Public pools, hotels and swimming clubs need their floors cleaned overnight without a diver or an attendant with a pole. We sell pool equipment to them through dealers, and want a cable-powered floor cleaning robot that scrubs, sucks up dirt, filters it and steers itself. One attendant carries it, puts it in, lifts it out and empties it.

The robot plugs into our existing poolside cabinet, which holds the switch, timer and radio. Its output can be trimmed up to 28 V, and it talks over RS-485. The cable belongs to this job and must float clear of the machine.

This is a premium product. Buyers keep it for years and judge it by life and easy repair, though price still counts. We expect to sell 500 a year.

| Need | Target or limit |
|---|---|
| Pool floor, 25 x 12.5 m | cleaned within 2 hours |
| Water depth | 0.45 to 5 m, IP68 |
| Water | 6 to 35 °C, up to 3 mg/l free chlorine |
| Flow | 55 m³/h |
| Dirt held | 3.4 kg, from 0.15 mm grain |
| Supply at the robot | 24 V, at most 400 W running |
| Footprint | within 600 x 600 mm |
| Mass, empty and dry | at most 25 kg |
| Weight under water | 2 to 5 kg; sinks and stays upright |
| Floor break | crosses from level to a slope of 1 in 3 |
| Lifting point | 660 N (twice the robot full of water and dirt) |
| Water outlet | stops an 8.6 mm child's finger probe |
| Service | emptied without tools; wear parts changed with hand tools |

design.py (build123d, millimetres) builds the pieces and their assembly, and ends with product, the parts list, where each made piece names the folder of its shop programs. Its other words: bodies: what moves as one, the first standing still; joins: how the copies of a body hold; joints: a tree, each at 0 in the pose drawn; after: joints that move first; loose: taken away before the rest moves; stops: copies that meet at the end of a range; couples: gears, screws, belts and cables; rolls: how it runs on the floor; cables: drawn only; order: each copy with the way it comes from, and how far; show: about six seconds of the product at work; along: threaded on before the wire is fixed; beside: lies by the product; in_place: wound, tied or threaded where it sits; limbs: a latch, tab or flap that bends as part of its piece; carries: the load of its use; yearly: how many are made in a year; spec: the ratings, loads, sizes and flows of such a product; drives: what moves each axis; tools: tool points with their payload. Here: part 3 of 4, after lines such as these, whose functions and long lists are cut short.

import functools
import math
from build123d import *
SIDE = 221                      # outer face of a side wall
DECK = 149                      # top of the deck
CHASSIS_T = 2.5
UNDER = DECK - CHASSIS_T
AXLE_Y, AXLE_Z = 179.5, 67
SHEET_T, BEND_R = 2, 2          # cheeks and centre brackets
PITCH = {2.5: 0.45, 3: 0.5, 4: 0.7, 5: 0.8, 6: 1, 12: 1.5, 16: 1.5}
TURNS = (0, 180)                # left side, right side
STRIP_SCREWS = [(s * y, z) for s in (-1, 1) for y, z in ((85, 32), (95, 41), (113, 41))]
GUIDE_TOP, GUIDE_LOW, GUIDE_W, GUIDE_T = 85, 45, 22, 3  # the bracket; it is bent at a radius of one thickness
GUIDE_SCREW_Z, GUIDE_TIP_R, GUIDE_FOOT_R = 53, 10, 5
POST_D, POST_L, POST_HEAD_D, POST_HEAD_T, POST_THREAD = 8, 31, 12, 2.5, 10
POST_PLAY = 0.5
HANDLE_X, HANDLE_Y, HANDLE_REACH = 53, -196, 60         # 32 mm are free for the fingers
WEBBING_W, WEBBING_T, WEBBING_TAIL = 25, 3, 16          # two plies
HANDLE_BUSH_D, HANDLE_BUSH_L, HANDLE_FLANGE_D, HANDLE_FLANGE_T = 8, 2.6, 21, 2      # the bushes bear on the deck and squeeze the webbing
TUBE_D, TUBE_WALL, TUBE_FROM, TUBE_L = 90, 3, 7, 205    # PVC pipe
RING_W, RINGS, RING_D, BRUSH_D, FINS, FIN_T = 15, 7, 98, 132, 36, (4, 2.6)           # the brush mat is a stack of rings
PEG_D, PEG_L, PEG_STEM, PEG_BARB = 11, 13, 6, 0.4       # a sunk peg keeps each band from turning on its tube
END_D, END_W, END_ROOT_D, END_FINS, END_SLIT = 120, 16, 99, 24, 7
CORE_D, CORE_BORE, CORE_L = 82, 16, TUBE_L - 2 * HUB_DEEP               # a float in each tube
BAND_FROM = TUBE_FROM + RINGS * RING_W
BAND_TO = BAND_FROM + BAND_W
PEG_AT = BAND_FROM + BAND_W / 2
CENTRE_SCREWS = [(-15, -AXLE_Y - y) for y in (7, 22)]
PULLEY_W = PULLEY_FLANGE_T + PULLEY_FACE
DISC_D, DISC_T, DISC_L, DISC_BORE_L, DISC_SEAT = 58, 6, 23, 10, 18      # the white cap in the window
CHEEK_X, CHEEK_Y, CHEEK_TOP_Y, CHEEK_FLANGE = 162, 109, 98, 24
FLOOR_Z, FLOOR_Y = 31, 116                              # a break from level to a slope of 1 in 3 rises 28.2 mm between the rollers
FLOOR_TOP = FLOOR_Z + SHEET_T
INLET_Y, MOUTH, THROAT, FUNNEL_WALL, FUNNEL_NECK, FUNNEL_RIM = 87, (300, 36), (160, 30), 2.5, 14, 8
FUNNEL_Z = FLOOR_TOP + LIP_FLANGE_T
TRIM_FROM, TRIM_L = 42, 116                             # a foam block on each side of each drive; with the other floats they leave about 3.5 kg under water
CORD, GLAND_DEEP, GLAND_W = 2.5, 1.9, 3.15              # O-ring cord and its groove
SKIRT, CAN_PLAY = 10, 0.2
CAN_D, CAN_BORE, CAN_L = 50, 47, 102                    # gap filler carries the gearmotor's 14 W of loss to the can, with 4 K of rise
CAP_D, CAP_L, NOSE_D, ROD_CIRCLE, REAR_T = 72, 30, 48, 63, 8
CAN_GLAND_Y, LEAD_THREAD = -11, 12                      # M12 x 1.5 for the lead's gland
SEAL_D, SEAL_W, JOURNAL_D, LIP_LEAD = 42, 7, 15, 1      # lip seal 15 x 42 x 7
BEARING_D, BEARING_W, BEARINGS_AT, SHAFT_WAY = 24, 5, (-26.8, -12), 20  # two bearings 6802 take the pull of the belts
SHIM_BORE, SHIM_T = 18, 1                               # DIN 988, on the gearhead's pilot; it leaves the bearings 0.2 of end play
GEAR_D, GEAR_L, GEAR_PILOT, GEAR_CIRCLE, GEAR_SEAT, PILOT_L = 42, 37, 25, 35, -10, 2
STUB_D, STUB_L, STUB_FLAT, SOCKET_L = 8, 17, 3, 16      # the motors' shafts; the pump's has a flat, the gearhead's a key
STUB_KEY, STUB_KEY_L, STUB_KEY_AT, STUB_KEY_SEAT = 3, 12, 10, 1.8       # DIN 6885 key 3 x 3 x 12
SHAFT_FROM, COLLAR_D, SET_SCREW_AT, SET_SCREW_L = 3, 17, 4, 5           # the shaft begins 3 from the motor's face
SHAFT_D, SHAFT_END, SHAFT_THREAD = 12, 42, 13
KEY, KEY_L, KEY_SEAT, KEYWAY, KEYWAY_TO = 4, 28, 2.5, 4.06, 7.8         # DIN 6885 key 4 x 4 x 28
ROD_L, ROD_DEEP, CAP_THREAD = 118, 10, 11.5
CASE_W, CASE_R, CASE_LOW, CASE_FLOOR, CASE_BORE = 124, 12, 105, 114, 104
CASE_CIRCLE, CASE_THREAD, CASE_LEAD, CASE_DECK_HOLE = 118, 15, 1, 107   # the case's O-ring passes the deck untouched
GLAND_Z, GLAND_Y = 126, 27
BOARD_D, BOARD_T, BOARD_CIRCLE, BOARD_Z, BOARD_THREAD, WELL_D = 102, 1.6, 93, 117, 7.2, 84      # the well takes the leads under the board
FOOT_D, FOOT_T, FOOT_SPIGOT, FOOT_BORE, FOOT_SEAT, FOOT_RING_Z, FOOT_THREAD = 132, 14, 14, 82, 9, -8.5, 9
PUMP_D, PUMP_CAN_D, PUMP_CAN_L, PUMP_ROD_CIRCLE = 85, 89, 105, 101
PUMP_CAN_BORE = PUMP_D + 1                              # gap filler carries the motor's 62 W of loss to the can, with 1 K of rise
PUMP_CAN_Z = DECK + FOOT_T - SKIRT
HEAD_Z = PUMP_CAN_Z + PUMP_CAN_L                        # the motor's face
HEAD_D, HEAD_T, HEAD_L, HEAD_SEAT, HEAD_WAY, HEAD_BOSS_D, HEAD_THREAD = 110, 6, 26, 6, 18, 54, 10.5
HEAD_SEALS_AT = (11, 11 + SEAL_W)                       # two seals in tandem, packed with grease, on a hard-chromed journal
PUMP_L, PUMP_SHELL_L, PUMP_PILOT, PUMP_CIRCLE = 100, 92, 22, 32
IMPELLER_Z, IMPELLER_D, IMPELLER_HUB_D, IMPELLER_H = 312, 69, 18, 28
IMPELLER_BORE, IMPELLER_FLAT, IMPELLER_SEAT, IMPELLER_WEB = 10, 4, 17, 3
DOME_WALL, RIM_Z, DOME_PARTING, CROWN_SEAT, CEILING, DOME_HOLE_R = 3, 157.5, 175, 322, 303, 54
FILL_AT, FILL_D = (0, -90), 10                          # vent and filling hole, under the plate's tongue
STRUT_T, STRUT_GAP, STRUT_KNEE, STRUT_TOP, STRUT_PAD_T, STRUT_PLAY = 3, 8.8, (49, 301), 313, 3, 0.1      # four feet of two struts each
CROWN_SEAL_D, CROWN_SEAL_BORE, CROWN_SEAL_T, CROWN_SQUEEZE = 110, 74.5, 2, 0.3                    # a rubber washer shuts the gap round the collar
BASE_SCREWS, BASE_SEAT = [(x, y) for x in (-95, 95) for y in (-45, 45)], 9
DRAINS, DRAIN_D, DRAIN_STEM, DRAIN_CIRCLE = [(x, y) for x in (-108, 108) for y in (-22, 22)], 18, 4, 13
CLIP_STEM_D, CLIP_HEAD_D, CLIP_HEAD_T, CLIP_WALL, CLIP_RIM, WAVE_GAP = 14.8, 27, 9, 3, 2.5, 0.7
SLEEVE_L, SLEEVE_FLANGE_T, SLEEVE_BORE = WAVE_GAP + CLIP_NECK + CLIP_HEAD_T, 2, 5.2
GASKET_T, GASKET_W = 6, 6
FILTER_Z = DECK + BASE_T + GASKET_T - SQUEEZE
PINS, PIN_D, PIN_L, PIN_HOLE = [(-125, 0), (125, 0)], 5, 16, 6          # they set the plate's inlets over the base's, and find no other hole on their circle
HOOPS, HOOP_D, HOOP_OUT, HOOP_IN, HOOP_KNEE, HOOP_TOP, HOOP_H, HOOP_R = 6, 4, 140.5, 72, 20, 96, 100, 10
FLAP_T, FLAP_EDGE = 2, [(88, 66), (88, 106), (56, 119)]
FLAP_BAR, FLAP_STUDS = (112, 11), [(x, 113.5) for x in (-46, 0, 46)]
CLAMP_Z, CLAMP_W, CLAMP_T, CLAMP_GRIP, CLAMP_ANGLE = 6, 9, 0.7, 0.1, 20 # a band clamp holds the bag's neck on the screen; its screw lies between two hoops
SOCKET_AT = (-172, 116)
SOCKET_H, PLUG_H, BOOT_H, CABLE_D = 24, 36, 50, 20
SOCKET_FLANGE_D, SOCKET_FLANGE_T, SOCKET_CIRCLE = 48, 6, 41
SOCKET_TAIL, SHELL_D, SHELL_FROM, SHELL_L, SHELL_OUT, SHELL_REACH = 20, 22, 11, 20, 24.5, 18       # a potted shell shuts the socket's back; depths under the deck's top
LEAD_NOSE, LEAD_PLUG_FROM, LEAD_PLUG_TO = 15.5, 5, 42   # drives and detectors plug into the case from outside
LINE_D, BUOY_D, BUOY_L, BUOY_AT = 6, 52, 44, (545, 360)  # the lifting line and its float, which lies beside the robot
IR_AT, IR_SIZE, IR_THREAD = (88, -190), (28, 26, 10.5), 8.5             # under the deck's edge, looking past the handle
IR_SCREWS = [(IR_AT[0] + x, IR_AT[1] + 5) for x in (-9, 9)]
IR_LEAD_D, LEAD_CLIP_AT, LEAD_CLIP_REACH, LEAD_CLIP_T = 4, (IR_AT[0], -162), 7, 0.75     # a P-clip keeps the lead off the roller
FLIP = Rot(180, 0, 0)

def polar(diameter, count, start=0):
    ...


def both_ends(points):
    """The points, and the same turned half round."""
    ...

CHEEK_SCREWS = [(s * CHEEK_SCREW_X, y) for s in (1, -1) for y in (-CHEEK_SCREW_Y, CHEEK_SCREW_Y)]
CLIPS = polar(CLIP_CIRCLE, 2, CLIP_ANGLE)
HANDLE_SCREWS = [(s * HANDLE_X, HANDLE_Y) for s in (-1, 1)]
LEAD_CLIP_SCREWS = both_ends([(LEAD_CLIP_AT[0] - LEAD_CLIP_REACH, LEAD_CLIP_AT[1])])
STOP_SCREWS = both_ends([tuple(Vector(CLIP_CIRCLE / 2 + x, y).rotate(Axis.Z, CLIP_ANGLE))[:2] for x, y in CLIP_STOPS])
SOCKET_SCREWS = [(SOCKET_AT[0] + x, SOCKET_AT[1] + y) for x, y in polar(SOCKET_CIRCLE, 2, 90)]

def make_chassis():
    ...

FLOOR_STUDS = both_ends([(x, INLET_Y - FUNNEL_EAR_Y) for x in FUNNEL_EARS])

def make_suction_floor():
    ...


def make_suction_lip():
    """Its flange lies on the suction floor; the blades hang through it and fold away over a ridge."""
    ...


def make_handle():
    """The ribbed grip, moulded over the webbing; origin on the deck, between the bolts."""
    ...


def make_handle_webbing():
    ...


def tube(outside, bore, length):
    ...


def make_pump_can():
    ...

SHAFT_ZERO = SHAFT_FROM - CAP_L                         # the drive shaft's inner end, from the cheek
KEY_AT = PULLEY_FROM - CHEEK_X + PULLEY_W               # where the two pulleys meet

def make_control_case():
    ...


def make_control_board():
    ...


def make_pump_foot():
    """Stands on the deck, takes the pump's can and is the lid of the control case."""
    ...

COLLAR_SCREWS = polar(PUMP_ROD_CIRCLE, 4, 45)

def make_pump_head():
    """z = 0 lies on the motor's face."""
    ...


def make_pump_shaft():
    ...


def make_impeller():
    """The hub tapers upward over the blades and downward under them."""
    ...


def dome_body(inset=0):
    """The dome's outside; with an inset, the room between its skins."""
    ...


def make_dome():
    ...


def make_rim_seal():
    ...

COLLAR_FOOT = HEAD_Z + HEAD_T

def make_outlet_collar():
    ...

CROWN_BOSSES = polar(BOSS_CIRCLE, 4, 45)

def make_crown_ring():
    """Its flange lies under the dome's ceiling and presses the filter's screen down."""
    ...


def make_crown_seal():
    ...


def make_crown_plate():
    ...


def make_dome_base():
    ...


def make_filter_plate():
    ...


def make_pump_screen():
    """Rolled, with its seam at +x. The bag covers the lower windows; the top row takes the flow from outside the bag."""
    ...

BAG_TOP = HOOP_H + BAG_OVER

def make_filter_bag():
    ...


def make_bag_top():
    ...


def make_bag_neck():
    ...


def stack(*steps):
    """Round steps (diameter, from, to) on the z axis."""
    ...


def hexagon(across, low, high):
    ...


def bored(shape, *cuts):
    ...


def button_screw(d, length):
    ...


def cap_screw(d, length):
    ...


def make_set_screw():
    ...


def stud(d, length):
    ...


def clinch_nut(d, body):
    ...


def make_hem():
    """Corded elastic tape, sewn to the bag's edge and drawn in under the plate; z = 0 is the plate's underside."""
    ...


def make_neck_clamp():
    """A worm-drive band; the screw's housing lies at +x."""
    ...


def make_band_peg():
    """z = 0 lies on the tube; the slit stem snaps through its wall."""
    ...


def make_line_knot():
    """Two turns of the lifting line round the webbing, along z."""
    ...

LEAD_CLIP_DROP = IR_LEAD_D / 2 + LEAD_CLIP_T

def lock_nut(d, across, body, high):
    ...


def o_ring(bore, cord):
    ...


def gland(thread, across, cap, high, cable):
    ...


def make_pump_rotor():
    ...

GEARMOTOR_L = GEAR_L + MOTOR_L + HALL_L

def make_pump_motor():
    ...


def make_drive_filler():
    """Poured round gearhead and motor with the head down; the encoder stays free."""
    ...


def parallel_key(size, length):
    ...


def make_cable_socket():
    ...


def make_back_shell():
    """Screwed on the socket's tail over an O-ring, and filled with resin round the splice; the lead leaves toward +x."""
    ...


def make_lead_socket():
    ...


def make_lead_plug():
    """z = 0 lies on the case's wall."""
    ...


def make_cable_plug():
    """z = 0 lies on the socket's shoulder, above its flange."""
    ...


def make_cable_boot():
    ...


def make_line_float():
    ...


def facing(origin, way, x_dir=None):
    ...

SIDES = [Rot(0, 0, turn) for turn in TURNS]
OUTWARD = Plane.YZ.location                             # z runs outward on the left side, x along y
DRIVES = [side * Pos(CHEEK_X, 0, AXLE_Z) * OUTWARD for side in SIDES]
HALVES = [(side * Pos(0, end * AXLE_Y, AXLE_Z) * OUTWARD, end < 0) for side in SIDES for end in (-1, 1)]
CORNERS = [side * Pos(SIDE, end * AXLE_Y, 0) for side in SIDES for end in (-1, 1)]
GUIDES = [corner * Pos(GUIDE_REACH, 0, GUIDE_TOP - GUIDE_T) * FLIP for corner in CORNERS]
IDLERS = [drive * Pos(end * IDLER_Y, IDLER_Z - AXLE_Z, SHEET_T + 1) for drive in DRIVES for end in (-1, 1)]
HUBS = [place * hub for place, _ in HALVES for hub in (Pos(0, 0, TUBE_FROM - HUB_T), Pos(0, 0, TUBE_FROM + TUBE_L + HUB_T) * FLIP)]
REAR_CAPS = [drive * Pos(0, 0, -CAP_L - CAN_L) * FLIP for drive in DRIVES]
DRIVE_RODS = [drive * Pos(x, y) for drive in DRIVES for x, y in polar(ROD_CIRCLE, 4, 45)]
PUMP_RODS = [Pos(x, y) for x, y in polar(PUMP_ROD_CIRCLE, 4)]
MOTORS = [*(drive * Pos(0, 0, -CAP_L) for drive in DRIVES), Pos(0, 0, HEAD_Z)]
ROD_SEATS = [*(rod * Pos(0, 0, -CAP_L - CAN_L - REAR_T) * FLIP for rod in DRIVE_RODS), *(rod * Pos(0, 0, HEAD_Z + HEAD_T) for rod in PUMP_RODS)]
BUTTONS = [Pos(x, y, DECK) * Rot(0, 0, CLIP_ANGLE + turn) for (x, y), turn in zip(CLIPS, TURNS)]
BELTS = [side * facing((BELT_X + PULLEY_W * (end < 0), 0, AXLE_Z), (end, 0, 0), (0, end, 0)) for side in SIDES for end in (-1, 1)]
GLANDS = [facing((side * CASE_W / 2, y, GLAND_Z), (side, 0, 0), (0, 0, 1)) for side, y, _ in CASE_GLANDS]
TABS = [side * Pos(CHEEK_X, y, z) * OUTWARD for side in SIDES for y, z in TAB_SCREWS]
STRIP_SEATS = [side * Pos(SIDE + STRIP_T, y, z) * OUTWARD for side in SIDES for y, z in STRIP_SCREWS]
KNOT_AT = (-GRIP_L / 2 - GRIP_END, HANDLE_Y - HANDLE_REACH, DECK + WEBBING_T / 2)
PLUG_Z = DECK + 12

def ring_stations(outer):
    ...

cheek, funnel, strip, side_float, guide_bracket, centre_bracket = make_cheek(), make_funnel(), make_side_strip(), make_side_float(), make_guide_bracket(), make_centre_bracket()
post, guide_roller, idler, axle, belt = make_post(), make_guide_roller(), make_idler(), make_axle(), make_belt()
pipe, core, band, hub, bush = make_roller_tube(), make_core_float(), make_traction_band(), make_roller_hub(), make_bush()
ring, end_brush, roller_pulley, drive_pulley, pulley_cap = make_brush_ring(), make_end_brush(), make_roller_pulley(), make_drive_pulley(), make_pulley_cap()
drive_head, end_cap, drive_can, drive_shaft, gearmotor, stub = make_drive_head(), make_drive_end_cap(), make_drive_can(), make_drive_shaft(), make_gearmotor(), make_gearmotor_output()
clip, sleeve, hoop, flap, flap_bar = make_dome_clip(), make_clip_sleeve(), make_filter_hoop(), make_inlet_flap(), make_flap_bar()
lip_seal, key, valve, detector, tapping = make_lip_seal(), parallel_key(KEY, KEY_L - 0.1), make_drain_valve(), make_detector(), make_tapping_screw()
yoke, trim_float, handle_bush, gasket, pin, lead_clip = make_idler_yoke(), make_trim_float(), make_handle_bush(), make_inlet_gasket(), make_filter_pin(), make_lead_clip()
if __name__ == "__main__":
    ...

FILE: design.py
    lip, peg, filler, motor_key, lead_socket, lead_plug = make_suction_lip(), make_band_peg(), make_drive_filler(), parallel_key(STUB_KEY, STUB_KEY_L - 0.1), make_lead_socket(), make_lead_plug()
    m25x4, m25x6, m3x8, m3x10, m4x8, m4x10, m4x12 = (button_screw(*size) for size in ((2.5, 4), (2.5, 6), (3, 8), (3, 10), (4, 8), (4, 10), (4, 12)))
    m5x8, m5x10, m5x16, m5x20, m5x50, m6x16 = (button_screw(*size) for size in ((5, 8), (5, 10), (5, 16), (5, 20), (5, 50), (6, 16)))
    stud3, stud4, stud5, clinch4, clinch = stud(3, 12), stud(4, 15), stud(5, 12), clinch_nut(4, 7.9), clinch_nut(5, 8.7)
    m3x5, m3x25, cap4x12, m4x25 = (cap_screw(*size) for size in ((3, 5), (3, 25), (4, 12), (4, 25)))
    rod, nut3, nut4, nut5 = stack((4, -ROD_L, 0)), lock_nut(3, 5.5, 2.4, 4), lock_nut(4, 7, 3.2, 5), lock_nut(5, 8, 4.7, 6.2)
    washer4, washer5, wave, shim = tube(9, 4.3, 0.8), tube(10, 5.3, 1), tube(15, 10.5, 0.5), tube(GEAR_PILOT, SHIM_BORE, SHIM_T)
    inner_ring, outer_ring, can_ring, pump_ring, gland12 = tube(17.9, JOURNAL_D, BEARING_W), tube(BEARING_D, 18.1, BEARING_W), o_ring(50, CORD), o_ring(88, CORD), gland(12, 15, 16.7, 22, 5.2)
    assembly = Compound(children=[
        Location() * make_chassis(),  # Chassis-1
        *[side * cheek for side in SIDES],  # Drive cheek
        *[place * FLIP * clinch for place in (*(Pos(x, y, UNDER - SHEET_T) for x, y in CHEEK_SCREWS), *TABS)],  # Clinch nut
        *[place * m5x8 for place in (*(Pos(x, y, DECK) for x, y in CHEEK_SCREWS), *(tab * Pos(0, 0, 2 * SHEET_T) for tab in TABS))],  # Cheek screw
        *[Pos(x, y, UNDER) * FLIP * clinch for x, y in BASE_SCREWS + CLIPS],  # Deck nut
        Location() * make_suction_floor(),  # Suction floor-1
        *[side * Pos(0, INLET_Y, FLOOR_TOP) * lip for side in SIDES],  # Suction lip
        *[side * Pos(0, INLET_Y, FUNNEL_Z) * funnel for side in SIDES],  # Suction funnel
        *[Pos(x, y, FLOOR_Z) * stud4 for x, y in FLOOR_STUDS],  # Funnel stud
        *[Pos(x, y, FUNNEL_Z + FUNNEL_WALL) * washer4 for x, y in FLOOR_STUDS],  # Funnel washer
        *[Pos(x, y, FUNNEL_Z + FUNNEL_WALL + 0.8) * nut4 for x, y in FLOOR_STUDS],  # Funnel nut
        *[side * Pos(s * (TRIM_FROM + TRIM_L / 2), 0, 0) * OUTWARD * trim_float for side in SIDES for s in (1, -1)],  # Trim float
        *[side * Rot(90, 0, 0) * side_float for side in SIDES],  # Side float
        *[side * Pos(SIDE, 0, 0) * OUTWARD * strip for side in SIDES],  # Side strip
        *[place * washer4 for place in STRIP_SEATS],  # Strip washer
        *[place * Pos(0, 0, 0.8) * m4x10 for place in STRIP_SEATS],  # Strip screw
        *[side * Pos(SIDE - CHASSIS_T, y, z) * OUTWARD * FLIP * clinch4 for side in SIDES for y, z in STRIP_SCREWS],  # Strip nut
        *[corner * guide_bracket for corner in CORNERS],  # Guide bracket
        *[corner * Pos(GUIDE_T, 0, AXLE_Z) * OUTWARD * m6x16 for corner in CORNERS],  # Axle screw
        *[corner * Pos(GUIDE_T, 0, GUIDE_SCREW_Z) * OUTWARD * m25x6 for corner in CORNERS],  # Bracket screw
        *[place * post for place in GUIDES + IDLERS],  # Post
        *[place * Pos(0, 0, -GUIDE_T) * FLIP * m5x10 for place in GUIDES],  # Post screw
        *[side * Pos(CHEEK_X - SHEET_T, 0, 0) * OUTWARD * yoke for side in SIDES],  # Idler yoke
        *[place * Pos(0, 0, -1 - 2 * SHEET_T) * stud5 for place in IDLERS],  # Idler stud
        *[place * Pos(0, 0, -1) * washer5 for place in IDLERS],  # Idler washer
        *[place * Pos(0, 0, POST_PLAY) * guide_roller for place in GUIDES],  # Guide roller
        *[place * Pos(0, 0, POST_PLAY) * idler for place in IDLERS],  # Belt idler
        Pos(0, HANDLE_Y, DECK) * make_handle(),  # Handle-1
        Pos(0, HANDLE_Y, DECK) * make_handle_webbing(),  # Handle webbing-1
        facing(KNOT_AT, (-1, 0, 0)) * make_line_knot(),  # Line knot-1
        *[Pos(x, y, DECK) * handle_bush for x, y in HANDLE_SCREWS],  # Handle bush
        *[Pos(x, y, DECK + HANDLE_BUSH_L + HANDLE_FLANGE_T) * m5x16 for x, y in HANDLE_SCREWS],  # Handle bolt
        *[Pos(x, y, UNDER) * FLIP * nut5 for x, y in HANDLE_SCREWS],  # Handle nut
        *[side * Pos(0, -AXLE_Y, AXLE_Z) * OUTWARD * axle for side in SIDES],  # Axle
        *[side * centre_bracket for side in SIDES],  # Centre bracket
        *[Pos(x, y, DECK) * m4x8 for x, y in both_ends(CENTRE_SCREWS)],  # Centre screw
        *[Pos(x, y, UNDER - SHEET_T) * FLIP * clinch4 for x, y in both_ends(CENTRE_SCREWS)],  # Centre nut
        *[place * Pos(0, 0, TUBE_FROM) * pipe for place, _ in HALVES],  # Roller tube
        *[place * Pos(0, 0, TUBE_FROM + (TUBE_L - CORE_L) / 2) * core for place, _ in HALVES],  # Core float
        *[place * hub for place in HUBS],  # Roller hub
        *[place * bush for place in HUBS],  # Roller bush
        *[place * Pos(0, 0, z) * Rot(0, 0, k % 2 * 180 / FINS) * ring for place, outer in HALVES for k, z in enumerate(ring_stations(outer))],  # Brush ring
        *[place * Pos(0, 0, BAND_FROM) * band for place, _ in HALVES],  # Traction band
        *[place * Pos(TUBE_D / 2, 0, PEG_AT) * OUTWARD * peg for place, _ in HALVES],  # Band peg
        *[place * Pos(0, 0, BAND_TO + RING_W * outer) * roller_pulley for place, outer in HALVES],  # Roller pulley
        *[place * Pos(0, 0, TUBE_FROM + TUBE_L - END_W) * end_brush for place, _ in HALVES],  # End brush
        *[place * belt for place in BELTS],  # Belt
        *[drive * drive_head for drive in DRIVES],  # Drive head
        *[drive * Pos(x, y, SHEET_T) * m4x12 for drive in DRIVES for x, y in polar(ROD_CIRCLE, 4, 45)],  # Drive screw
        *[place * gearmotor for place in MOTORS[:2]],  # Gearmotor
        *[place * stub for place in MOTORS[:2]],  # Gearmotor output
        *[drive * Pos(x, y, GEAR_SEAT) * m3x25 for drive in DRIVES for x, y in polar(GEAR_CIRCLE, 4, 45)],  # Gearmotor screw
        *[drive * Pos(0, 0, SHAFT_ZERO) * drive_shaft for drive in DRIVES],  # Drive shaft
        *[place * Pos(STUB_D / 2 - STUB_KEY_SEAT, 0, STUB_KEY_AT) * motor_key for place in MOTORS[:2]],  # Motor key
        *[place * Pos(0, 0, PILOT_L) * shim for place in MOTORS[:2]],  # Bearing shim
        *[place * filler for place in MOTORS[:2]],  # Drive gap filler
        *[drive * Pos(0, 0, z) * inner_ring for drive in DRIVES for z in BEARINGS_AT],  # Bearing inner ring
        *[drive * Pos(0, 0, z) * outer_ring for drive in DRIVES for z in BEARINGS_AT],  # Bearing outer ring
        *[place * lip_seal for place in (*(drive * Pos(0, 0, SHEET_T - SEAL_W) for drive in DRIVES), *(Pos(0, 0, HEAD_Z + z) for z in HEAD_SEALS_AT))],  # Lip seal
        *[drive * Pos(0, 0, -CAP_L - CAN_L) * drive_can for drive in DRIVES],  # Drive can
        *[drive * Pos(0, 0, -CAP_L - z) * can_ring for drive in DRIVES for z in (SKIRT / 2, CAN_L - SKIRT / 2)],  # Drive O-ring
        *[place * end_cap for place in REAR_CAPS],  # Drive end cap
        *[place * rod for place in (*(r * Pos(0, 0, ROD_DEEP - CAP_L - SKIRT - ROD_L) * FLIP for r in DRIVE_RODS), *(r * Pos(0, 0, DECK + FOOT_T - FOOT_THREAD + 1 + ROD_L) for r in PUMP_RODS))],  # Tie rod
        *[place * washer4 for place in ROD_SEATS],  # Rod washer
        *[place * Pos(0, 0, 0.8) * nut4 for place in ROD_SEATS],  # Rod nut
        *[drive * Pos(SHAFT_D / 2 - KEY_SEAT, 0, KEY_AT) * key for drive in DRIVES],  # Key
        *[drive * Pos(0, 0, KEY_AT - k * PULLEY_W) * drive_pulley for drive in DRIVES for k in (1, 0)],  # Drive pulley
        *[drive * Pos(0, 0, KEY_AT + PULLEY_W) * pulley_cap for drive in DRIVES],  # Pulley cap
        *[drive * Pos(0, 0, KEY_AT + PULLEY_W + DISC_SEAT) * m5x20 for drive in DRIVES],  # Pulley screw
        *[cap * Pos(CAN_GLAND_Y, 0, REAR_T) * Rot(0, 0, 30) * gland12 for cap in REAR_CAPS],  # Lead gland
        *[place * lead_socket for place in GLANDS[1:]],  # Lead socket
        *[place * lead_plug for place in GLANDS[1:]],  # Lead plug
        GLANDS[0] * gland(16, 19, 21.2, 25, 8.2),  # Supply gland-1
        Location() * make_control_case(),  # Control case-1
        Pos(0, 0, BOARD_Z) * make_control_board(),  # Control board-1
        *[Pos(x, y, BOARD_Z + BOARD_T) * m3x8 for x, y in polar(BOARD_CIRCLE, 4, 45)],  # Board screw
        Pos(0, 0, DECK) * make_pump_foot(),  # Pump foot-1
        Pos(0, 0, DECK + FOOT_RING_Z) * o_ring(99, CORD),  # Case O-ring-1
        *[Pos(x, y, DECK + FOOT_SEAT) * m4x25 for x, y in polar(CASE_CIRCLE, 4, 45)],  # Case screw
        Pos(0, 0, PUMP_CAN_Z) * make_pump_can(),  # Pump can-1
        *[Pos(0, 0, z) * pump_ring for z in (PUMP_CAN_Z + SKIRT / 2, HEAD_Z - SKIRT / 2)],  # Pump O-ring
        Pos(0, 0, HEAD_Z) * make_pump_head(),  # Pump head-1
        MOTORS[2] * make_pump_motor(),  # Pump motor-1
        MOTORS[2] * make_pump_rotor(),  # Pump rotor-1
        MOTORS[2] * Pos(0, 0, -PUMP_SHELL_L) * tube(PUMP_CAN_BORE, PUMP_D, PUMP_SHELL_L),  # Pump gap filler-1
        MOTORS[2] * Pos(STUB_FLAT + SET_SCREW_L, 0, SHAFT_FROM + SET_SCREW_AT) * OUTWARD * make_set_screw(),  # Set screw-1
        *[Pos(x, y, HEAD_Z + HEAD_SEAT) * cap4x12 for x, y in polar(PUMP_CIRCLE, 4, 45)],  # Pump motor screw
        Pos(0, 0, HEAD_Z + SHAFT_FROM) * make_pump_shaft(),  # Pump shaft-1
        Pos(0, 0, IMPELLER_Z) * make_impeller(),  # Impeller-1
        Pos(0, 0, IMPELLER_Z + IMPELLER_SEAT + IMPELLER_WEB) * m4x12,  # Impeller screw-1
        Rot(0, 0, 45) * make_outlet_collar(),  # Outlet collar-1
        *[Pos(x, y, COLLAR_FOOT + STRUT_PAD_T) * m4x12 for x, y in COLLAR_SCREWS],  # Collar screw
        Pos(0, 0, DECK) * make_dome_base(),  # Dome base-1
        *[Pos(x, y, DECK + BASE_SEAT) * m5x16 for x, y in BASE_SCREWS],  # Base screw
        *[Pos(x, y, UNDER) * valve for x, y in DRAINS],  # Drain valve
        Pos(0, 0, FILTER_Z) * make_filter_plate(),  # Filter plate-1
        *[Pos(x, y, FILTER_Z + SHEET_T - PIN_L) * pin for x, y in PINS],  # Filter pin
        *[side * Pos(0, INLET_Y, FILTER_Z - GASKET_T) * gasket for side in SIDES],  # Inlet gasket
        Pos(0, 0, FILTER_Z + SHEET_T) * make_pump_screen(),  # Pump screen-1
        *[Pos(0, 0, FILTER_Z) * Rot(0, 0, k * 360 / HOOPS) * hoop for k in range(HOOPS)],  # Filter hoop
        *[side * Pos(0, 0, FILTER_Z + SHEET_T) * flap for side in SIDES],  # Inlet flap
        *[side * Pos(0, 0, FILTER_Z + SHEET_T + FLAP_T) * flap_bar for side in SIDES],  # Flap bar
        *[Pos(x, y, FILTER_Z) * stud3 for x, y in both_ends(FLAP_STUDS)],  # Flap stud
        *[Pos(x, y, FILTER_Z + 2 * SHEET_T + FLAP_T) * nut3 for x, y in both_ends(FLAP_STUDS)],  # Flap nut
        Pos(0, 0, FILTER_Z) * make_filter_bag(),  # Filter bag-1
        Pos(0, 0, FILTER_Z + BAG_TOP) * make_bag_top(),  # Bag top-1
        Pos(0, 0, FILTER_Z + SHEET_T) * make_bag_neck(),  # Bag neck-1
        Pos(0, 0, FILTER_Z) * make_hem(),  # Hem elastic-1
        Pos(0, 0, FILTER_Z + CLAMP_Z) * Rot(0, 0, CLAMP_ANGLE) * make_neck_clamp(),  # Neck clamp-1
        Location() * make_dome(),  # Dome-1
        Location() * dome_body(DOME_WALL),  # Dome foam-1
        Pos(*FILL_AT, CROWN_SEAT) * stack((FILL_D, -DOME_WALL, 0)),  # Fill plug-1
        Location() * make_rim_seal(),  # Dome seal-1
        Location() * make_crown_ring(),  # Crown ring-1
        Pos(0, 0, CROWN_SEAT - CROWN_SEAL_T) * make_crown_seal(),  # Crown seal-1
        Pos(0, 0, CROWN_SEAT) * make_crown_plate(),  # Crown plate-1
        *[Pos(x, y, CROWN_SEAT + SHEET_T) * tapping for x, y in CROWN_BOSSES],  # Crown screw
        *[place * Pos(0, 0, 0.1) * wave for place in BUTTONS],  # Wave washer
        *[place * Pos(0, 0, WAVE_GAP) * clip for place in BUTTONS],  # Dome clip
        *[place * sleeve for place in BUTTONS],  # Clip sleeve
        *[place * Pos(0, 0, SLEEVE_L + SLEEVE_FLANGE_T) * m5x50 for place in BUTTONS],  # Clip screw
        *[Pos(x, y, DECK) * m3x5 for x, y in STOP_SCREWS],  # Clip stop
        *[side * Pos(*IR_AT, UNDER) * detector for side in SIDES],  # Infrared detector
        *[Pos(x, y, DECK) * m3x10 for x, y in both_ends(IR_SCREWS)],  # Detector screw
        *[side * Pos(*LEAD_CLIP_AT, UNDER) * lead_clip for side in SIDES],  # Lead clip
        *[Pos(x, y, UNDER - 2 * LEAD_CLIP_T) * FLIP * m25x4 for x, y in LEAD_CLIP_SCREWS],  # Lead clip screw
        Pos(*SOCKET_AT, DECK) * make_cable_socket(),  # Cable socket-1
        *[Pos(x, y, DECK + SOCKET_FLANGE_T) * m3x8 for x, y in SOCKET_SCREWS],  # Socket screw
        Pos(*SOCKET_AT, DECK) * make_back_shell(),  # Socket back shell-1
        Pos(*SOCKET_AT, UNDER) * FLIP * bored(hexagon(24, 0, 8), stack((16, 0, 8))),  # Socket nut-1
        Pos(*SOCKET_AT, PLUG_Z) * make_cable_plug(),  # Cable plug-1
        Pos(*SOCKET_AT, PLUG_Z + PLUG_H + 12) * make_cable_boot(),  # Cable boot-1
        Pos(*BUOY_AT, BUOY_D / 2) * OUTWARD * make_line_float(),  # Line float-1
    ])


# ======================================================================== product
STEEL, POM = "stainless steel 316", "acetal (POM)"


def made(name, material, finish, **more):
    return {name: {"folder": name.lower().replace(" ", "_"), "material": material, "finish": finish, **more}}


def a4(size, *names):
    return {name: {"bought": size, "material": STEEL, "finish": "stainless steel"} for name in names}


def clinched(size, *names):
    """Self-clinching fasteners of the hardened kind that is made for stainless sheet."""
    return {name: {"bought": size, "material": "stainless steel A286, age hardened", "finish": "stainless steel"} for name in names}


def unit(name, what, material, finish, grams, **more):
    return {name: {"bought": what, "material": material, "finish": finish, "grams": grams, **more}}


def threads(points, d, start, end, male=False, pitch=None):
    return [{"male": male, "d": d, "pitch": pitch or PITCH[d], "from": [x, y, start], "to": [x, y, end]} for x, y in points]


GEARMOTOR = "DC gear motor 24 V 25 W, 40:1, 75 rpm, 2.5 N m, keyed shaft, with Hall encoder and EMC suppression"
PUMP_MOTOR = "DC motor 24 V 250 W, 3000 rpm, 0.8 N m, with EMC suppression"
GAP_FILLER = "two-part thermal gap filler, soft silicone gel, 2 W/m K"
BRIGHT, BLACK, WHITE, BRUSH_BLUE = "stainless steel", "#141416 plastic", "#eeeeea plastic", "#1f6fd0 plastic"
PIECES = [
    made("Chassis", STEEL, "polished stainless steel"),
    *[made(name, STEEL, BRIGHT) for name in ("Drive cheek", "Suction floor", "Guide bracket", "Centre bracket", "Post", "Axle", "Drive shaft", "Drive can", "Pump can", "Pump shaft", "Filter plate",
                                             "Pump screen", "Filter hoop", "Flap bar", "Crown plate", "Clip sleeve", "Idler yoke", "Handle bush")],
    *[made(name, POM, WHITE) for name in ("Guide roller", "Drive pulley", "Pulley cap")], made("Belt idler", POM, "#9aa09e plastic"),
    *[made(name, POM, BLACK) for name in ("Roller bush", "Roller pulley", "Drive end cap", "Pump head", "Dome clip", "Control case")],
    made("Drive head", POM, BLACK, threads=threads(polar(ROD_CIRCLE, 4, 45), 4, -CAP_L - SKIRT, CAP_THREAD - CAP_L - SKIRT) + threads(polar(ROD_CIRCLE, 4, 45), 4, 0, -CAP_THREAD)),
    made("Pump foot", POM, BLACK, threads=threads(polar(PUMP_ROD_CIRCLE, 4), 4, FOOT_T, FOOT_T - FOOT_THREAD)),
    made("Suction funnel", "PP", BLACK), *[made(name, "rubber EPDM", "black rubber") for name in ("Handle", "Side strip", "Suction lip", "Inlet flap", "Crown seal")],
    made("Side float", "foam", "#16307e plastic"), made("Core float", "foam", WHITE), made("Trim float", "foam", BLACK),        # rigid closed-cell PVC foam, 60 kg/m3
    made("Roller tube", "PVC", "#30343a plastic"), made("Roller hub", "PVC", BLACK),
    made("Brush ring", "TPE", BRUSH_BLUE), made("End brush", "TPE", BRUSH_BLUE),
    made("Traction band", "foam", "#7cc0ee plastic"),                                   # PVA sponge
    made("Control board", "FR4", "green"), made("Impeller", "PBT-GF30", BLACK), made("Outlet collar", "ASA", BLACK), made("Crown ring", "ASA", BLACK),
    made("Dome", "HDPE", "#1a3aa6 plastic"), made("Dome base", "HDPE", BLACK), *[made(name, "fabric", "white fabric") for name in ("Filter bag", "Bag top", "Bag neck")],
    # Screws and posts in metal threads go in with thread lock.
    clinched("CLINCH M4", "Strip nut", "Centre nut"), clinched("CLINCH M5", "Clinch nut", "Deck nut"),
    clinched("STUD M3x12", "Flap stud"), clinched("STUD M4x15", "Funnel stud"), clinched("STUD M5x12", "Idler stud"),
    a4("ISO7380 M2.5x4", "Lead clip screw"), a4("ISO7380 M2.5x6", "Bracket screw"), a4("ISO7380 M3x8", "Board screw", "Socket screw"), a4("ISO7380 M3x10", "Detector screw"), a4("ISO7380 M4x8", "Centre screw"),

    a4("ISO7380 M4x10", "Strip screw"), a4("ISO7380 M4x12", "Drive screw", "Impeller screw", "Collar screw"), a4("ISO7380 M5x8", "Cheek screw"), a4("ISO7380 M5x10", "Post screw"), a4("ISO7380 M5x16", "Base screw", "Handle bolt"),
    a4("ISO7380 M5x20", "Pulley screw"), a4("ISO7380 M5x50", "Clip screw"), a4("ISO7380 M6x16", "Axle screw"),
    a4("ISO4762 M3x5", "Clip stop"), a4("ISO4762 M3x25", "Gearmotor screw"), a4("ISO4762 M4x12", "Pump motor screw"), a4("ISO4762 M4x25", "Case screw"), a4(f"ISO4026 M4x{SET_SCREW_L}", "Set screw"), a4("TAPPING 3.5x13", "Crown screw"),
    a4(f"ROD M4x{ROD_L}", "Tie rod"), a4("ISO10511 M3", "Flap nut"), a4("ISO10511 M4", "Rod nut", "Funnel nut"), a4("ISO7040 M5", "Handle nut"), a4("ISO4035 M16x1.5", "Socket nut"),
    a4("ISO7089 M4", "Rod washer", "Funnel washer", "Strip washer"), a4("ISO7089 M5", "Idler washer"), a4(f"ISO2338 {PIN_D}x{PIN_L}", "Filter pin"),
    unit("Wave washer", "wave spring washer 10.5 x 15, 0.25 thick, 1.2 free, 60 N", "stainless spring steel 301", BRIGHT, 0.2),
    a4(f"parallel key DIN 6885 A 4 x 4 x {KEY_L}", "Key"), a4(f"parallel key DIN 6885 A 3 x 3 x {STUB_KEY_L}", "Motor key"),
    a4("BEARING 6802", "Bearing inner ring", "Bearing outer ring"), a4(f"shim ring DIN 988 {SHIM_BORE} x {GEAR_PILOT} x {SHIM_T}", "Bearing shim"),
    unit("Drive gap filler", GAP_FILLER, "silicone", "#d8a0a8 rubber", 95), unit("Pump gap filler", GAP_FILLER, "silicone", "#d8a0a8 rubber", 25),
    unit("Handle webbing", f"polyester webbing {WEBBING_W} mm, 8 kN, two plies sewn together, with sealed holes", "fabric", "black fabric", 12),
    unit("Line knot", f"braided polyester cord {LINE_D} mm, tied", "polyester twine", "white fabric", 3),
    unit("Band peg", f"push-in peg {PEG_D} x {PEG_L} for a hole of {PEG_STEM} mm", POM, BLACK, 1.8),
    unit("Lead clip", f"P-clip for {IR_LEAD_D} mm cable", STEEL, BRIGHT, 1.5),
    *[{name: {"bought": f"ORING {bore}x{CORD}", "material": "rubber EPDM"}} for name, bore in (("Drive O-ring", 50), ("Pump O-ring", 88), ("Case O-ring", 99))],
    {"Lead gland": {"bought": "GLAND M12"}, "Supply gland": {"bought": "GLAND M16"}},
    unit("Gearmotor", GEARMOTOR, "steel", "zinc steel", 520, threads=threads(polar(GEAR_CIRCLE, 4, 45), 3, 0, -10)), unit("Gearmotor output", GEARMOTOR, STEEL, BRIGHT, 8),
    unit("Pump motor", PUMP_MOTOR, "steel", "black paint", 1900, threads=threads(polar(PUMP_CIRCLE, 4, 45), 4, 0, -10)), unit("Pump rotor", PUMP_MOTOR, STEEL, BRIGHT, 8),
    unit("Lip seal", "pressure-rated double-lip shaft seal 15 x 42 x 7, 2 bar at 3000 rpm, FKM, stainless spring", "rubber FKM", "black rubber", 12),
    unit("Belt", "toothed belt HTD 585-5M-9, polyurethane, 5 mm pitch", "TPU", "#1f8a5a rubber", 20),
    unit("Dome seal", "self-gripping EPDM edge clip profile with a stainless spring carrier and a sponge bulb, joined to a ring", "rubber EPDM", "black rubber", 180),
    unit("Dome foam", "two-part rigid closed-cell polyurethane pouring foam, 60 kg/m3", "foam", WHITE, 260), unit("Fill plug", f"spin-weld plug {FILL_D} mm", "HDPE", "#1a3aa6 plastic", 0.3),
    unit("Inlet gasket", f"soft closed-cell EPDM sponge D profile {GASKET_W} x {GASKET_T}, joined to a ring", "foam", "black rubber", 4),
    unit("Drain valve", "silicone umbrella valve 22 mm", "silicone", "black rubber", 1),
    unit("Hem elastic", "elastic hem tape with a 6 mm cord, ring of 220 that stretches over the plate", "rubber", "white rubber", 30),
    unit("Neck clamp", f"worm-drive hose clamp DIN 3017, 110 to 130 x {CLAMP_W}", STEEL, BRIGHT, 32),
    unit("Infrared detector", "potted infrared obstacle sensor 5 V, IP68", "PC", BLACK, 14, threads=threads([(x - IR_AT[0], y - IR_AT[1]) for x, y in IR_SCREWS], 3, 0, -IR_THREAD)),
    unit("Cable socket", "underwater bulkhead socket, 4 poles, 25 A, IP68", STEEL, BRIGHT, 125, threads=threads([(0, 0)], 16, 0, -SOCKET_TAIL, True) + threads([(0, 0)], 24, 12, SOCKET_H, True, 1.5)),
    unit("Socket back shell", "right-angle back shell M16 x 1.5 with O-ring and cable seal, potted with polyurethane resin, IP68", STEEL, BRIGHT, 35, threads=threads([(0, 0)], 16, -SHELL_FROM, -SOCKET_TAIL - 1)),
    unit("Lead socket", "underwater bulkhead socket M12, 5 poles, keyed, 4 A, IP68, with O-ring and crimped wires", STEEL, BRIGHT, 16,
         threads=threads([(0, 0)], LEAD_THREAD, 0, -8, True) + threads([(0, 0)], LEAD_THREAD, 3.5, LEAD_NOSE, True, 1)),
    unit("Lead plug", "underwater plug M12, 5 poles, keyed, 4 A, IP68, moulded on its lead", "TPU", BLACK, 14, threads=threads([(0, 0)], LEAD_THREAD, LEAD_PLUG_FROM, LEAD_NOSE, False, 1)),
    unit("Cable plug", f"underwater cable plug, 4 poles, keyed, 25 A, IP68, for 6 mm2 cores and {CABLE_D} mm cable", STEEL, BRIGHT, 130, threads=threads([(0, 0)], 24, 0, SOCKET_H - 11, False, 1.5)),
    unit("Cable boot", f"bend relief boot for {CABLE_D} mm cable", "rubber EPDM", "black rubber", 14),
    unit("Line float", f"rope float {BUOY_D} x {BUOY_L}", "HDPE", "#1f7fe0 plastic", 20),
]


def of(name, *numbers):
    return [f"{name}-{k}" for k in numbers]


def run(name, group, size):
    """The copies of one group, counted from 1, where each group has size of them."""
    return of(name, *range((group - 1) * size + 1, group * size + 1))


def hinge(name, place, axis, **more):
    return {"name": name, "type": "hinge", "on": "chassis", "moves": name, "at": list(place.position), "axis": axis, **more}


def put(copies, way, travel):
    return {"put": copies, "from": list(way), "travel": travel}


UP, DOWN, ACROSS = (0, 0, 1), (0, 0, -1), [1, 0, 0]
HANDS = ("left", "right")
ENDS = ("front left", "rear left", "rear right", "front right")
OUT = {1: (1, 0, 0), 2: (-1, 0, 0)}                     # outward, on the left and on the right
IN = {1: OUT[2], 2: OUT[1]}
SIDE_OF = {1: 1, 2: 1, 3: 2, 4: 2}


def half_copies(k):
    return [*(c for name in ("Roller tube", "Core float", "Traction band", "Band peg", "Roller pulley", "End brush") for c in of(name, k)),
            *run("Roller hub", k, 2), *run("Roller bush", k, 2), *run("Brush ring", k, RINGS + 1)]


def half_steps(k):
    out, inward, rings = OUT[SIDE_OF[k]], IN[SIDE_OF[k]], run("Brush ring", k, RINGS + 1)
    last = [rings[-1], f"Roller pulley-{k}"][::1 if HALVES[k - 1][1] else -1]
    return {"group": f"half {k}", "steps": [
        {"put": of("Roller tube", k)}, put(of("Roller hub", 2 * k - 1), inward, 30), put(of("Core float", k), out, TUBE_L),
        *[put([c], out, TUBE_L + 10) for c in (*rings[:-1], f"Traction band-{k}", *last, f"End brush-{k}")],
        put(of("Band peg", k), (0, out[0], 0), 30), put(of("Roller hub", 2 * k), out, 30), put(of("Roller bush", 2 * k - 1), inward, 30), put(of("Roller bush", 2 * k), out, 30)]}


def axle_steps(k, left, right, way):
    return [half_steps(left), half_steps(right),
            {"group": f"roller {k}", "steps": [{"put": of("Centre bracket", k)}, put(run("Centre nut", k, 2), DOWN, 8), put(of("Axle", k), OUT[1], SIDE + 30),
                                                put([f"@half {left}"], OUT[1], SIDE + 10), put([f"@half {right}"], OUT[2], SIDE + 10)]},
            put([f"@roller {k}"], way, 160), put(run("Centre screw", k, 2), UP, 20)]


def drive_steps(k):
    out, inward = OUT[k], IN[k]
    flat, bearing = (0, out[0], 0), lambda n: [f"Bearing inner ring-{n}", f"Bearing outer ring-{n}"]
    return [
        {"group": f"motor {k}", "steps": [{"put": [f"Gearmotor-{k}", f"Gearmotor output-{k}"]}, put(of("Motor key", k), flat, 10)]},
        {"group": f"shaft {k}", "steps": [{"put": of("Drive shaft", k)}, put(bearing(2 * k - 1), inward, 15), put(bearing(2 * k), out, 60)]},
        {"group": f"end cap {k}", "steps": [{"put": of("Drive end cap", k)}, put(of("Drive O-ring", 2 * k), out, 20), put(of("Lead gland", k), inward, 20)]},
        {"group": f"drive {k}", "steps": [
            {"put": of("Drive head", k)}, put([f"@shaft {k}"], inward, 95), put(of("Bearing shim", k), inward, 20), put(of("Drive O-ring", 2 * k - 1), inward, 20), put([f"@motor {k}"], inward, 40),
            put(run("Gearmotor screw", k, 4), out, 60), put(of("Lip seal", k), out, 55), put(of("Drive can", k), inward, 115), {"put": of("Drive gap filler", k), "in_place": "poured"}, put([f"@end cap {k}"], inward, 30),
            put(run("Tie rod", k, 4), inward, 130), put(run("Rod washer", k, 4), inward, 30), put(run("Rod nut", k, 4), inward, 30)]},
        {"group": f"yoke {k}", "steps": [{"put": of("Idler yoke", k)}, put(run("Idler stud", k, 2), inward, 15)]},
        {"group": f"cheek {k}", "steps": [
            {"put": of("Drive cheek", k)}, put(run("Clinch nut", k, 2), DOWN, 8), put(run("Clinch nut", k + 2, 2), inward, 8),
            put([f"@drive {k}"], inward, 60), put(run("Drive screw", k, 4), out, 50), put(of("Key", k), flat, 10), put(of("Drive pulley", 2 * k - 1), out, 50),
            put([f"@yoke {k}"], inward, 15), put(run("Idler washer", k, 2), out, 15), put(run("Belt idler", k, 2), out, 40), put(run("Post", k + 2, 2), out, 50), put(of("Side float", k), out, 55)]},
        put([f"@cheek {k}"], DOWN, 150), put(run("Cheek screw", k, 2), UP, 20)]


def side_steps(k):
    out = OUT[k]
    # Each belt is looped over its roller before that goes in, and is laid on its drive pulley while this is still open at the side
    return [{"put": of("Belt", 2 * k), "in_place": "threaded"}, put(of("Drive pulley", 2 * k), out, 50), {"put": of("Belt", 2 * k - 1), "in_place": "threaded"},
            put(of("Pulley cap", k), out, 35), put(of("Pulley screw", k), out, 35), put(run("Guide bracket", k, 2), out, 20), put(run("Axle screw", k, 2), out, 40), put(run("Bracket screw", k, 2), out, 40),
            put(run("Guide roller", k, 2), out, 40), put(run("Post", k, 2), DOWN, 40), put(run("Post screw", k, 2), UP, 20),
            put(of("Side strip", k), out, 40), put(run("Strip washer", k, 6), out, 20), put(run("Strip screw", k, 6), out, 20)]


def lead(d, finish, points, turn=0):
    """A fixed cable through (point, direction) pairs."""
    turned = lambda v: list(Vector(v).rotate(Axis.Z, turn))
    return {"d": d, "finish": finish, "through": [["chassis", turned(p), turned(way)] for p, way in points]}


BOARD_TOP, PLUG_END = BOARD_Z + BOARD_T, CASE_W / 2 + LEAD_PLUG_TO
SUPPLY_AT, LINK_AT, PUMP_AT, DRIVE_PLUG_AT, DETECTOR_PLUG_AT = (-33, 0), (-35.5, 17), (33, 0), (-20, -GLAND_Y), (20, -GLAND_Y)      # terminals on the board
FILTER_COPIES = ["Filter plate-1", "Pump screen-1", *run("Filter hoop", 1, HOOPS), *(c for name in ("Filter pin", "Inlet gasket", "Inlet flap", "Flap bar") for c in of(name, 1, 2)),
                 *run("Flap stud", 1, 6), *run("Flap nut", 1, 6), "Filter bag-1", "Bag top-1", "Bag neck-1", "Hem elastic-1", "Neck clamp-1"]
CLIPS_OPEN = {"rear clip": 180, "front clip": 180}

product = {
    "name": "Underwater pool cleaning robot, 510 mm",
    "yearly": 500,
    "pieces": {name: piece for some in PIECES for name, piece in some.items()},
    "bodies": {
        "chassis": ["Chassis-1"],
        **{f"{hand} drive": [f"Gearmotor output-{k}", f"Drive shaft-{k}", f"Motor key-{k}", *run("Bearing inner ring", k, 2), f"Key-{k}", *run("Drive pulley", k, 2), f"Pulley cap-{k}", f"Pulley screw-{k}"] for k, hand in enumerate(HANDS, 1)},
        **{f"{end} roller": half_copies(k) for k, end in enumerate(ENDS, 1)},
        **{f"{end} idler": of("Belt idler", k) for k, end in enumerate(ENDS, 1)},
        **{f"{end} guide": of("Guide roller", k) for k, end in enumerate(ENDS, 1)},
        "pump": ["Pump rotor-1", "Pump shaft-1", "Set screw-1", "Impeller-1", "Impeller screw-1"],
        "rear clip": ["Dome clip-1"], "front clip": ["Dome clip-2"],
        "dome": ["Dome-1", "Dome foam-1", "Fill plug-1", "Dome seal-1", "Crown ring-1", "Crown seal-1", "Crown plate-1", *run("Crown screw", 1, 4)],
        "filter": FILTER_COPIES,
    },
    "joins": [
        *[[f"Clinch nut-{k}", f"Drive cheek-{(k - 1) // 2 % 2 + 1}", "press"] for k in range(1, 9)],
        *[[nut, "Chassis-1", "press"] for nut in run("Deck nut", 1, 6) + run("Strip nut", 1, 12)],
        *[[c, f"{sheet}-{k}", "press"] for k in (1, 2) for name, sheet in (("Centre nut", "Centre bracket"), ("Idler stud", "Idler yoke")) for c in run(name, k, 2)],
        *[[c, "Suction floor-1", "press"] for c in run("Funnel stud", 1, 4)], *[[c, "Filter plate-1", "press"] for c in run("Flap stud", 1, 6)],
        *[[f"Side float-{k}", f"Drive cheek-{k}", "glue"] for k in (1, 2)], *[[c, "Suction floor-1", "glue"] for c in run("Trim float", 1, 4)],
        *[[c, "Filter plate-1", "glue"] for c in of("Inlet gasket", 1, 2)],         # waterproof polyurethane
        *[[hub, f"Roller tube-{k}", join] for k in range(1, 5) for hub, join in zip(run("Roller hub", k, 2), ("glue", "press"))],      # solvent cement; a push fit, shut in by the side wall
        *[[f"Core float-{k}", f"Roller hub-{2 * k - 1}", "glue"] for k in range(1, 5)], *[[f"Band peg-{k}", f"Roller tube-{k}", "snap"] for k in range(1, 5)],
        *[[f"{kind} gap filler-{k}", f"{kind} can-{k}", "glue"] for kind, k in (("Drive", 1), ("Drive", 2), ("Pump", 1))],      # it cures in place and sticks
        *[[f"Roller bush-{k}", f"Roller hub-{k}", "press"] for k in range(1, 9)],
        *[[c, f"Roller tube-{k}", "press"] for k in range(1, 5) for c in (*run("Brush ring", k, RINGS + 1), f"End brush-{k}", f"Traction band-{k}")],       # stretched on
        *[[ring, f"{seat}-{k}", "press"] for k in (1, 2) for name, seat in (("Bearing outer ring", "Drive head"), ("Bearing inner ring", "Drive shaft")) for ring in run(name, k, 2)],
        *[[f"Lip seal-{k}", head, "press"] for k, head in enumerate(("Drive head-1", "Drive head-2", "Pump head-1", "Pump head-1"), 1)],
        *[[valve, "Chassis-1", "snap"] for valve in run("Drain valve", 1, 4)],
        *[[c, "Filter plate-1", "weld"] for c in ("Pump screen-1", *of("Filter pin", 1, 2), *run("Filter hoop", 1, HOOPS))],     # TIG
        ["Hem elastic-1", "Filter bag-1", "sew"], ["Bag top-1", "Filter bag-1", "sew"], ["Bag neck-1", "Bag top-1", "sew"], ["Neck clamp-1", "Bag neck-1", "clamp"],
        ["Handle-1", "Handle webbing-1", "overmould"], ["Line knot-1", "Handle webbing-1", "tie"],
        ["Fill plug-1", "Dome-1", "weld"],          # spun in after the foam has risen
        ["Dome seal-1", "Dome-1", "clamp"],         # the spring carrier in the profile grips both faces of the rim
        ["Cable boot-1", "Cable plug-1", "press"],  # stretched on
    ],
    "joints": [
        *[hinge(f"{hand} drive", place, ACROSS) for hand, place in zip(HANDS, DRIVES)],
        *[hinge(f"{end} roller", place * Pos(0, 0, TUBE_FROM + TUBE_L / 2), ACROSS) for end, (place, _) in zip(ENDS, HALVES)],
        *[hinge(f"{end} idler", place * Pos(0, 0, POST_L / 2), ACROSS) for end, place in zip(ENDS, IDLERS)],
        *[hinge(f"{end} guide", place * Pos(0, 0, POST_L / 2), UP) for end, place in zip(ENDS, GUIDES)],
        hinge("pump", MOTORS[2], UP),
        *[hinge(name, place, UP, range=[0, CLIPS_OPEN[name]], holds_by=[f"Wave washer-{k}", f"Dome clip-{k}"]) for k, (name, place) in enumerate(zip(CLIPS_OPEN, BUTTONS), 1)],
        {"name": "dome", "type": "slide", "on": "chassis", "moves": "dome", "at": [0, 0, RIM_Z], "axis": UP, "range": [0, 220], "loose": True, "after": CLIPS_OPEN},
        {"name": "filter", "type": "slide", "on": "chassis", "moves": "filter", "at": [0, 0, FILTER_Z], "axis": UP, "range": [0, 215], "loose": True, "after": {**CLIPS_OPEN, "dome": 220}},
    ],
    "stops": [{"joint": name, "at": at, "between": [f"Dome clip-{k}", stop]} for k, name in enumerate(CLIPS_OPEN, 1) for at, stop in zip((0, CLIPS_OPEN[name]), run("Clip stop", k, 2))],
    "couples": [{"follows": f"{end} {wheel}", "drive": f"{HANDS[SIDE_OF[k] - 1]} drive", "between": [f"{piece}-{k}", f"Drive pulley-{2 * SIDE_OF[k] - (not HALVES[k - 1][1])}"], "belt": f"Belt-{k}"}
                for k, end in enumerate(ENDS, 1) for wheel, piece in (("roller", "Roller pulley"), ("idler", "Belt idler"))],
    "rolls": {"along": [0, -1, 0], "wheels": [[f"{end} roller", f"Traction band-{k}"] for k, end in enumerate(ENDS, 1)], "driven_by": "front left roller"},
    # 75 rpm x 24 / 64 on bands of 134 mm gives 11.8 m/min.
    "drives": [*[{"joint": f"{hand} drive", "by": [f"Gearmotor-{k}", f"Gearmotor output-{k}"], "rated": 2.5, "peak": 4, "speed": 450} for k, hand in enumerate(HANDS, 1)],
               {"joint": "pump", "by": ["Pump motor-1", "Pump rotor-1"], "rated": 0.8, "peak": 1.2, "speed": 18000}],
    "tools": [{"on": "Filter plate-1", "at": [HOOP_TOP, 0, FILTER_Z + SHEET_T], "payload_kg": 3.4}],
    "limbs": [{"name": f"{end} flap", "of": f"Inlet flap-{k}", "box": [[-90, 60, -1], [90, FLAP_EDGE[1][1], FLAP_T + 1]], "range": [0, 50],
               "at": [0, s * FLAP_EDGE[1][1], FILTER_Z + SHEET_T + FLAP_T], "axis": [-s, 0, 0]} for k, s, end in ((1, 1, "rear"), (2, -1, "front"))],
    # Rails. 24 V, 25 A (15.8 A running, 24.1 A with all drives at peak): from the poolside cabinet (switch, fuse, timer, radio; its switch and the remote's stop key cut all drives) through the floating cable,
    #   the socket and the supply lead to J1 and the board's fuse. 5 V, 0.2 A: converter U1, for the detectors, the encoders and the gate driver. 3.3 V, 30 mA: U2, for the logic.
    # The floating cable is 32 m of 2 x 6 mm2 and a data pair in a foamed jacket of 20 mm, 303 g/m at most. It loses 3.3 V, so the cabinet is trimmed to 27.3 V; the cabinet and most of the cable are left out
    # Pump, 13 A and 19.5 A at peak: MOSFET Q1, J2, two cores inside the can. Left and right gearmotor, 1.4 A and 2.3 A at peak: bridges U5 and U6, J3 and J4, five-core leads with the Hall pulse.
    # Front and rear detector: J5 and J6, three-core leads. Commands: RS-485 pair of the floating cable, J7.
    # The wires of the four sockets in the case's wall are clicked into their housings for J3 to J6 while the case is open; drives and detectors plug in from outside.
    "cables": [
        lead(CABLE_D, "#2a86e0 plastic", [((*SOCKET_AT, PLUG_Z + PLUG_H + 22), UP), ((*SOCKET_AT, 280), UP), ((-147, 198, 363), (0.5, 0.86, 0)), ((-70, 314, 249), (0.4, 0.4, -0.8)),
                                          ((17, 374, 119), (0.58, 0.3, -0.75)), ((210, 431, CABLE_D / 2), (0.9, 0.45, 0)), ((220, 599, CABLE_D / 2), (-0.5, 0.86, 0))]),
        lead(LINE_D, "white fabric", [((KNOT_AT[0] - LINE_D, KNOT_AT[1], KNOT_AT[2] + 11), (-0.7, 0.7, 0.1)), ((-140, -190, DECK + 3.2), (-0.8, 0.6, 0)), ((-196, -100, DECK + 3), (0, 1, 0)), ((-202, 116, DECK + 1.3), (0, 1, 0)),
                                      ((-199, 165, DECK + 2.4), (0.1, 1, 0)),
                                      ((-175, 262, 90), (0.2, 0.3, -0.93)), ((-90, 310, LINE_D / 2), (1, 0.1, 0)), ((440, 340, LINE_D / 2), (1, 0.1, 0)),
                                      *[((BUOY_AT[0] + s * BUOY_L / 2, BUOY_AT[1], BUOY_D / 2), (1, 0, 0)) for s in (-1, 1)]]),
        lead(8, "black rubber", [((SOCKET_AT[0] + SHELL_REACH, SOCKET_AT[1], DECK - SHELL_OUT), (1, 0, 0)), ((-129, 90, 123), (0, -1, 0)), ((-136, 28, GLAND_Z), (0, -1, 0)), ((-108, 0, GLAND_Z), (1, 0, 0)),
                                 ((-CASE_BORE / 2, 0, GLAND_Z), (1, 0, 0)), ((*SUPPLY_AT, BOARD_TOP + 4.5), (1, 0, -0.2))]),
        *[lead(5, "black rubber", [((CHEEK_X - CAP_L - GEARMOTOR_L, CAN_GLAND_Y, AXLE_Z), (-1, 0, 0)), ((0, CAN_GLAND_Y, AXLE_Z), (-1, 0, 0)), ((-16, -27, AXLE_Z), (0, -1, 0)), ((-16, -43, 83), UP), ((-32, -37, 99), (-0.9, 0.4, 0)),
                                   ((-56, -30, 97), (-1, 0, 0)), ((-PLUG_END, -28, 95), (-1, 0, 0)), ((-PLUG_END - 15.5, -GLAND_Y, 110.5), UP), ((-PLUG_END, -GLAND_Y, GLAND_Z), (1, 0, 0))], turn) for turn in TURNS],
        *[lead(IR_LEAD_D, "black rubber", [((IR_AT[0], IR_AT[1] + IR_SIZE[1] / 2, 142), (0, 1, 0)), *[((IR_AT[0], LEAD_CLIP_AT[1] + y, UNDER - LEAD_CLIP_DROP), (0, 1, 0)) for y in (-5, 5)], ((114, -96, 137), (0.2, 1, 0)),
                                   ((PLUG_END + 16, -GLAND_Y - 16, 127), (0, 1, -0.1)), ((PLUG_END, -GLAND_Y, GLAND_Z), (-1, 0, 0))], turn) for turn in TURNS],
        *[lead(4, "grey plastic", [((s * (CASE_W / 2 - 8), -GLAND_Y, GLAND_Z), (-s, 0, 0)), ((s * 44, -GLAND_Y, GLAND_Z), (-s, 0, 0)), ((*at, BOARD_TOP + 3), (-s, 0, -0.4))], turn)
          for s, at in ((-1, DRIVE_PLUG_AT), (1, DETECTOR_PLUG_AT)) for turn in TURNS],
        *[lead(3, finish, [((24, y, HEAD_Z - PUMP_L), DOWN), ((12, 4 * y, 148), (-0.7, 0.2 * y, 0)), ((-12, 8 * y, 148), (-1, 0, 0)), ((-27, 5 * y, 147), (0, -y, 0)), ((-12, y, 145), (1, 0, 0)),
                           ((21, y, 145), (1, 0, 0)), ((PUMP_AT[0], y, 133), DOWN), ((PUMP_AT[0], y, BOARD_TOP + 2), DOWN)]) for finish, y in (("red plastic", 3.6), ("black plastic", -3.6))],
        lead(2, "grey plastic", [((-CASE_BORE / 2, 2, GLAND_Z), (1, 0, 0)), ((-43, 9, GLAND_Z + 6), (0.5, 0.7, 0.5)), ((*LINK_AT, BOARD_TOP + 3), DOWN)]),
    ],
    "order": [
        {"put": ["Chassis-1"]}, put(run("Deck nut", 1, 6), DOWN, 10), *[put(run("Strip nut", k, 6), IN[k], 10) for k in IN],
